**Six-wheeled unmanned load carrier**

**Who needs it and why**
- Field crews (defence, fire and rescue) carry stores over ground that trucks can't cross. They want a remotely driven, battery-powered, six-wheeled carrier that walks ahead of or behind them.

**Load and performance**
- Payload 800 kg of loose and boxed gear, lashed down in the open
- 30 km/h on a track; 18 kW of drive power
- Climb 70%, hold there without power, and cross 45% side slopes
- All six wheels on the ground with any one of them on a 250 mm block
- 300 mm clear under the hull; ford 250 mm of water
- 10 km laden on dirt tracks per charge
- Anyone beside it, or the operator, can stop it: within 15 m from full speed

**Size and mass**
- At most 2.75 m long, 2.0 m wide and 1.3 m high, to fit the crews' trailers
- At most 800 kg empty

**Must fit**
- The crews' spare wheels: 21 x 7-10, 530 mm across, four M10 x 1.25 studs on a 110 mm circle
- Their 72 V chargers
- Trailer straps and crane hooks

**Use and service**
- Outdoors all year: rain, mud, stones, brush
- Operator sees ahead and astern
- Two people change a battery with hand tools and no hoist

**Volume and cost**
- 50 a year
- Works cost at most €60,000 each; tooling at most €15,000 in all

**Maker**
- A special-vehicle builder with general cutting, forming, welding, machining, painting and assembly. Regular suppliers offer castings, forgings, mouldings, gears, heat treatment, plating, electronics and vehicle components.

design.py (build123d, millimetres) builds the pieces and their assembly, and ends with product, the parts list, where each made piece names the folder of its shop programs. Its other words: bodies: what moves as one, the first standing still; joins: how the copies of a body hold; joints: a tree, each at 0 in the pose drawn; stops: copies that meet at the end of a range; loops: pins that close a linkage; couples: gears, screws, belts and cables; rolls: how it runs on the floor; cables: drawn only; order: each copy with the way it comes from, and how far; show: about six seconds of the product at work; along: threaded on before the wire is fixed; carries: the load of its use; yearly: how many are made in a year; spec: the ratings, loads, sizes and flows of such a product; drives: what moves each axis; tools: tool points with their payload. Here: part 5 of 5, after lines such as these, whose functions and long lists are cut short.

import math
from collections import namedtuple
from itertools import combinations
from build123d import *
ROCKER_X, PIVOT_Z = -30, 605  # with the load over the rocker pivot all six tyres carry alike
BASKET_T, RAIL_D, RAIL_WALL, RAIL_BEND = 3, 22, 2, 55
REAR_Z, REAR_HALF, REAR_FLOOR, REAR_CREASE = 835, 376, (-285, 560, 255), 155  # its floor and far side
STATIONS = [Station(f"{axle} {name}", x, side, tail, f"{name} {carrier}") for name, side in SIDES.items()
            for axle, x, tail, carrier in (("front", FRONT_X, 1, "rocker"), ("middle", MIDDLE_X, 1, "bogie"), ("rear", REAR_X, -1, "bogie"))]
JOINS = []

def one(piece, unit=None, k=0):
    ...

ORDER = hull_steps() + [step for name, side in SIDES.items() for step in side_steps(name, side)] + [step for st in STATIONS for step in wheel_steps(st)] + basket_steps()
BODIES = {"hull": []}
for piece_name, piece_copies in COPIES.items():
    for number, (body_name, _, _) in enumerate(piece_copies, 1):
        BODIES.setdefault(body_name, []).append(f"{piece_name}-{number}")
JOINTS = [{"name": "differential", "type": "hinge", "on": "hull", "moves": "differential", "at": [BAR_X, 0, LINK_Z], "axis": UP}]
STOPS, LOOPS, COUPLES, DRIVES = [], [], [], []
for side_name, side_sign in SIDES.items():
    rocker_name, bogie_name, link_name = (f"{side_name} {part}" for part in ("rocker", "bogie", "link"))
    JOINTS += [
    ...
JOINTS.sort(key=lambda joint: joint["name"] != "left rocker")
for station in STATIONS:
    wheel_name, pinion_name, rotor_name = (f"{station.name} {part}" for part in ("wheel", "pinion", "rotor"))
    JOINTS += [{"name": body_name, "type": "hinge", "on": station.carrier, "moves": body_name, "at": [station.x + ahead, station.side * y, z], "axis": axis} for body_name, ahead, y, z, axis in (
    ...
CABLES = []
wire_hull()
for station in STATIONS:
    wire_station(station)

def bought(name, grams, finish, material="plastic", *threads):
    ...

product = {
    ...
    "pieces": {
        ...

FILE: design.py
        "Pod screw": {"bought": "ISO7380 M5x12"},
        "Sole screw": {"bought": "ISO7380 M5x12", "finish": "blackened steel"},
        "Clip screw": {"bought": "ISO7380 M6x12"},
        "Ring screw": {"bought": "ISO7380 M6x20", "finish": "blackened steel"},
        "Drain washer": bought("steel-backed sealing washer 6x12", 1, "black rubber", "rubber NBR"),
        "Drain screw": {"bought": "ISO7380 M6x10"},
        "Fan screw": {"bought": "ISO7380 M4x10"},
        "Side stop screw": {"bought": "ISO7380 M4x10"},
        "Cap screw": {"bought": "ISO7380 M4x6"},
        "Face screw": {"bought": "ISO7380 M4x6"},
        "Camera screw": {"bought": "ISO7380 M4x8"},
        "Inlet screw": {"bought": "ISO7380 M4x8"},
        "Tie screw": {"bought": "ISO7380 M8x45"},
        "Tie washer": {"bought": "ISO7089 M8"},
        "Tie nut": {"bought": "ISO7040 M8"},
    },
    "bodies": BODIES,
    "joins": JOINS,
    "joints": JOINTS,
    "stops": STOPS,
    "loops": LOOPS,
    "couples": COUPLES,  # the chains give 21:13 by their teeth
    "drives": DRIVES,
    "rolls": {"along": [-1, 0, 0], "wheels": [[f"{st.name} wheel", one("Tyre", st.name)] for st in STATIONS]},
    "tools": [{"on": "Rear tub-1", "at": [ROCKER_X, 0, REAR_Z + BASKET_T], "payload_kg": 800}],
    "carries": [{"on": ["Front tub-1", "Rear tub-1"], "newtons": 7850}],
    # 72 V (84 V when full), 300 A: two packs in parallel, each with its own fuse > service disconnect > main fuse > contactor, with its precharge resistor > fuse box, in 50 mm2 cable.
    # Charging, 84 V 50 A: the socket > one 4 mm2 pair to each pack's own charge port. Its pilot contact goes to the board, which keeps the contactor open while a plug is in.
    # 12 V, 40 A: the converter, fed from a 15 A tap at the main fuse > fuse box (controllers' logic, lamps, cameras, fans), vehicle board (5 A: coils, radios, navigation)
    # and brake relay > fuse box (the six brakes, 18 A).
    # 5 V and 3.3 V, 0.2 A: regulators on the vehicle board > its controller, CAN driver and the two rocker angle sensors.
    # The CAN bus leaves the board by five plugs, each with a TVS array. Plugs with unlike pins have unlike housings.
    # Six trunks, each with 2 x 10 mm2 for 72 V on an 80 A fuse, 3 x 1.5 mm2 for 12 V, brake supply and their return, CAN, drive enable and an Ethernet pair > the motor controller in each pod.
    # Each controller: its motor (three phases, 180 A peak), its brake (12 V 35 W, released by current), its encoder and thermistor, its fan (6 W), and either
    # a lamp (corner pods) or the bogie's angle sensor (middle pods). The four cameras: a branch of the trunk's plug > network switch > radio.
    # The five stop buttons and the radio stop lie in series in both channels of the safety relay. A stop drops the drive enable at once, and the controllers
    # brake at up to 0.4 g into the packs, each feeding back 50 A at most, which allows 0.21 g at full speed; if the packs are too full for that, each closes its brake at once.
    # 2.5 s later the relay cuts the coils of contactor and brake relay, and the brakes close whatever the controllers do.
    # It resets only if the check contacts of both have closed. Without power, the hand release on each brake lets the vehicle be towed.
    "cables": CABLES,
    "order": ORDER,
    "show": [
        {"move": {"roll": 900}, "seconds": 1.5},
        {"move": {"roll": 1400, "left rocker": 10, "left bogie": -10, "right bogie": 10}, "seconds": 1.2},
        {"move": {"roll": 1900, "left rocker": 0, "left bogie": 14, "right bogie": -14}, "seconds": 1.2},
        {"move": {"roll": 2400, "left rocker": -10, "left bogie": -14, "right bogie": 14}, "seconds": 1.2},
        {"move": {"roll": 3000, "left rocker": 0, "left bogie": 0, "right bogie": 0}, "seconds": 1.2},
    ],
    "spec": {"grams": 600000, "volts": 72, "watts": 18000},
}
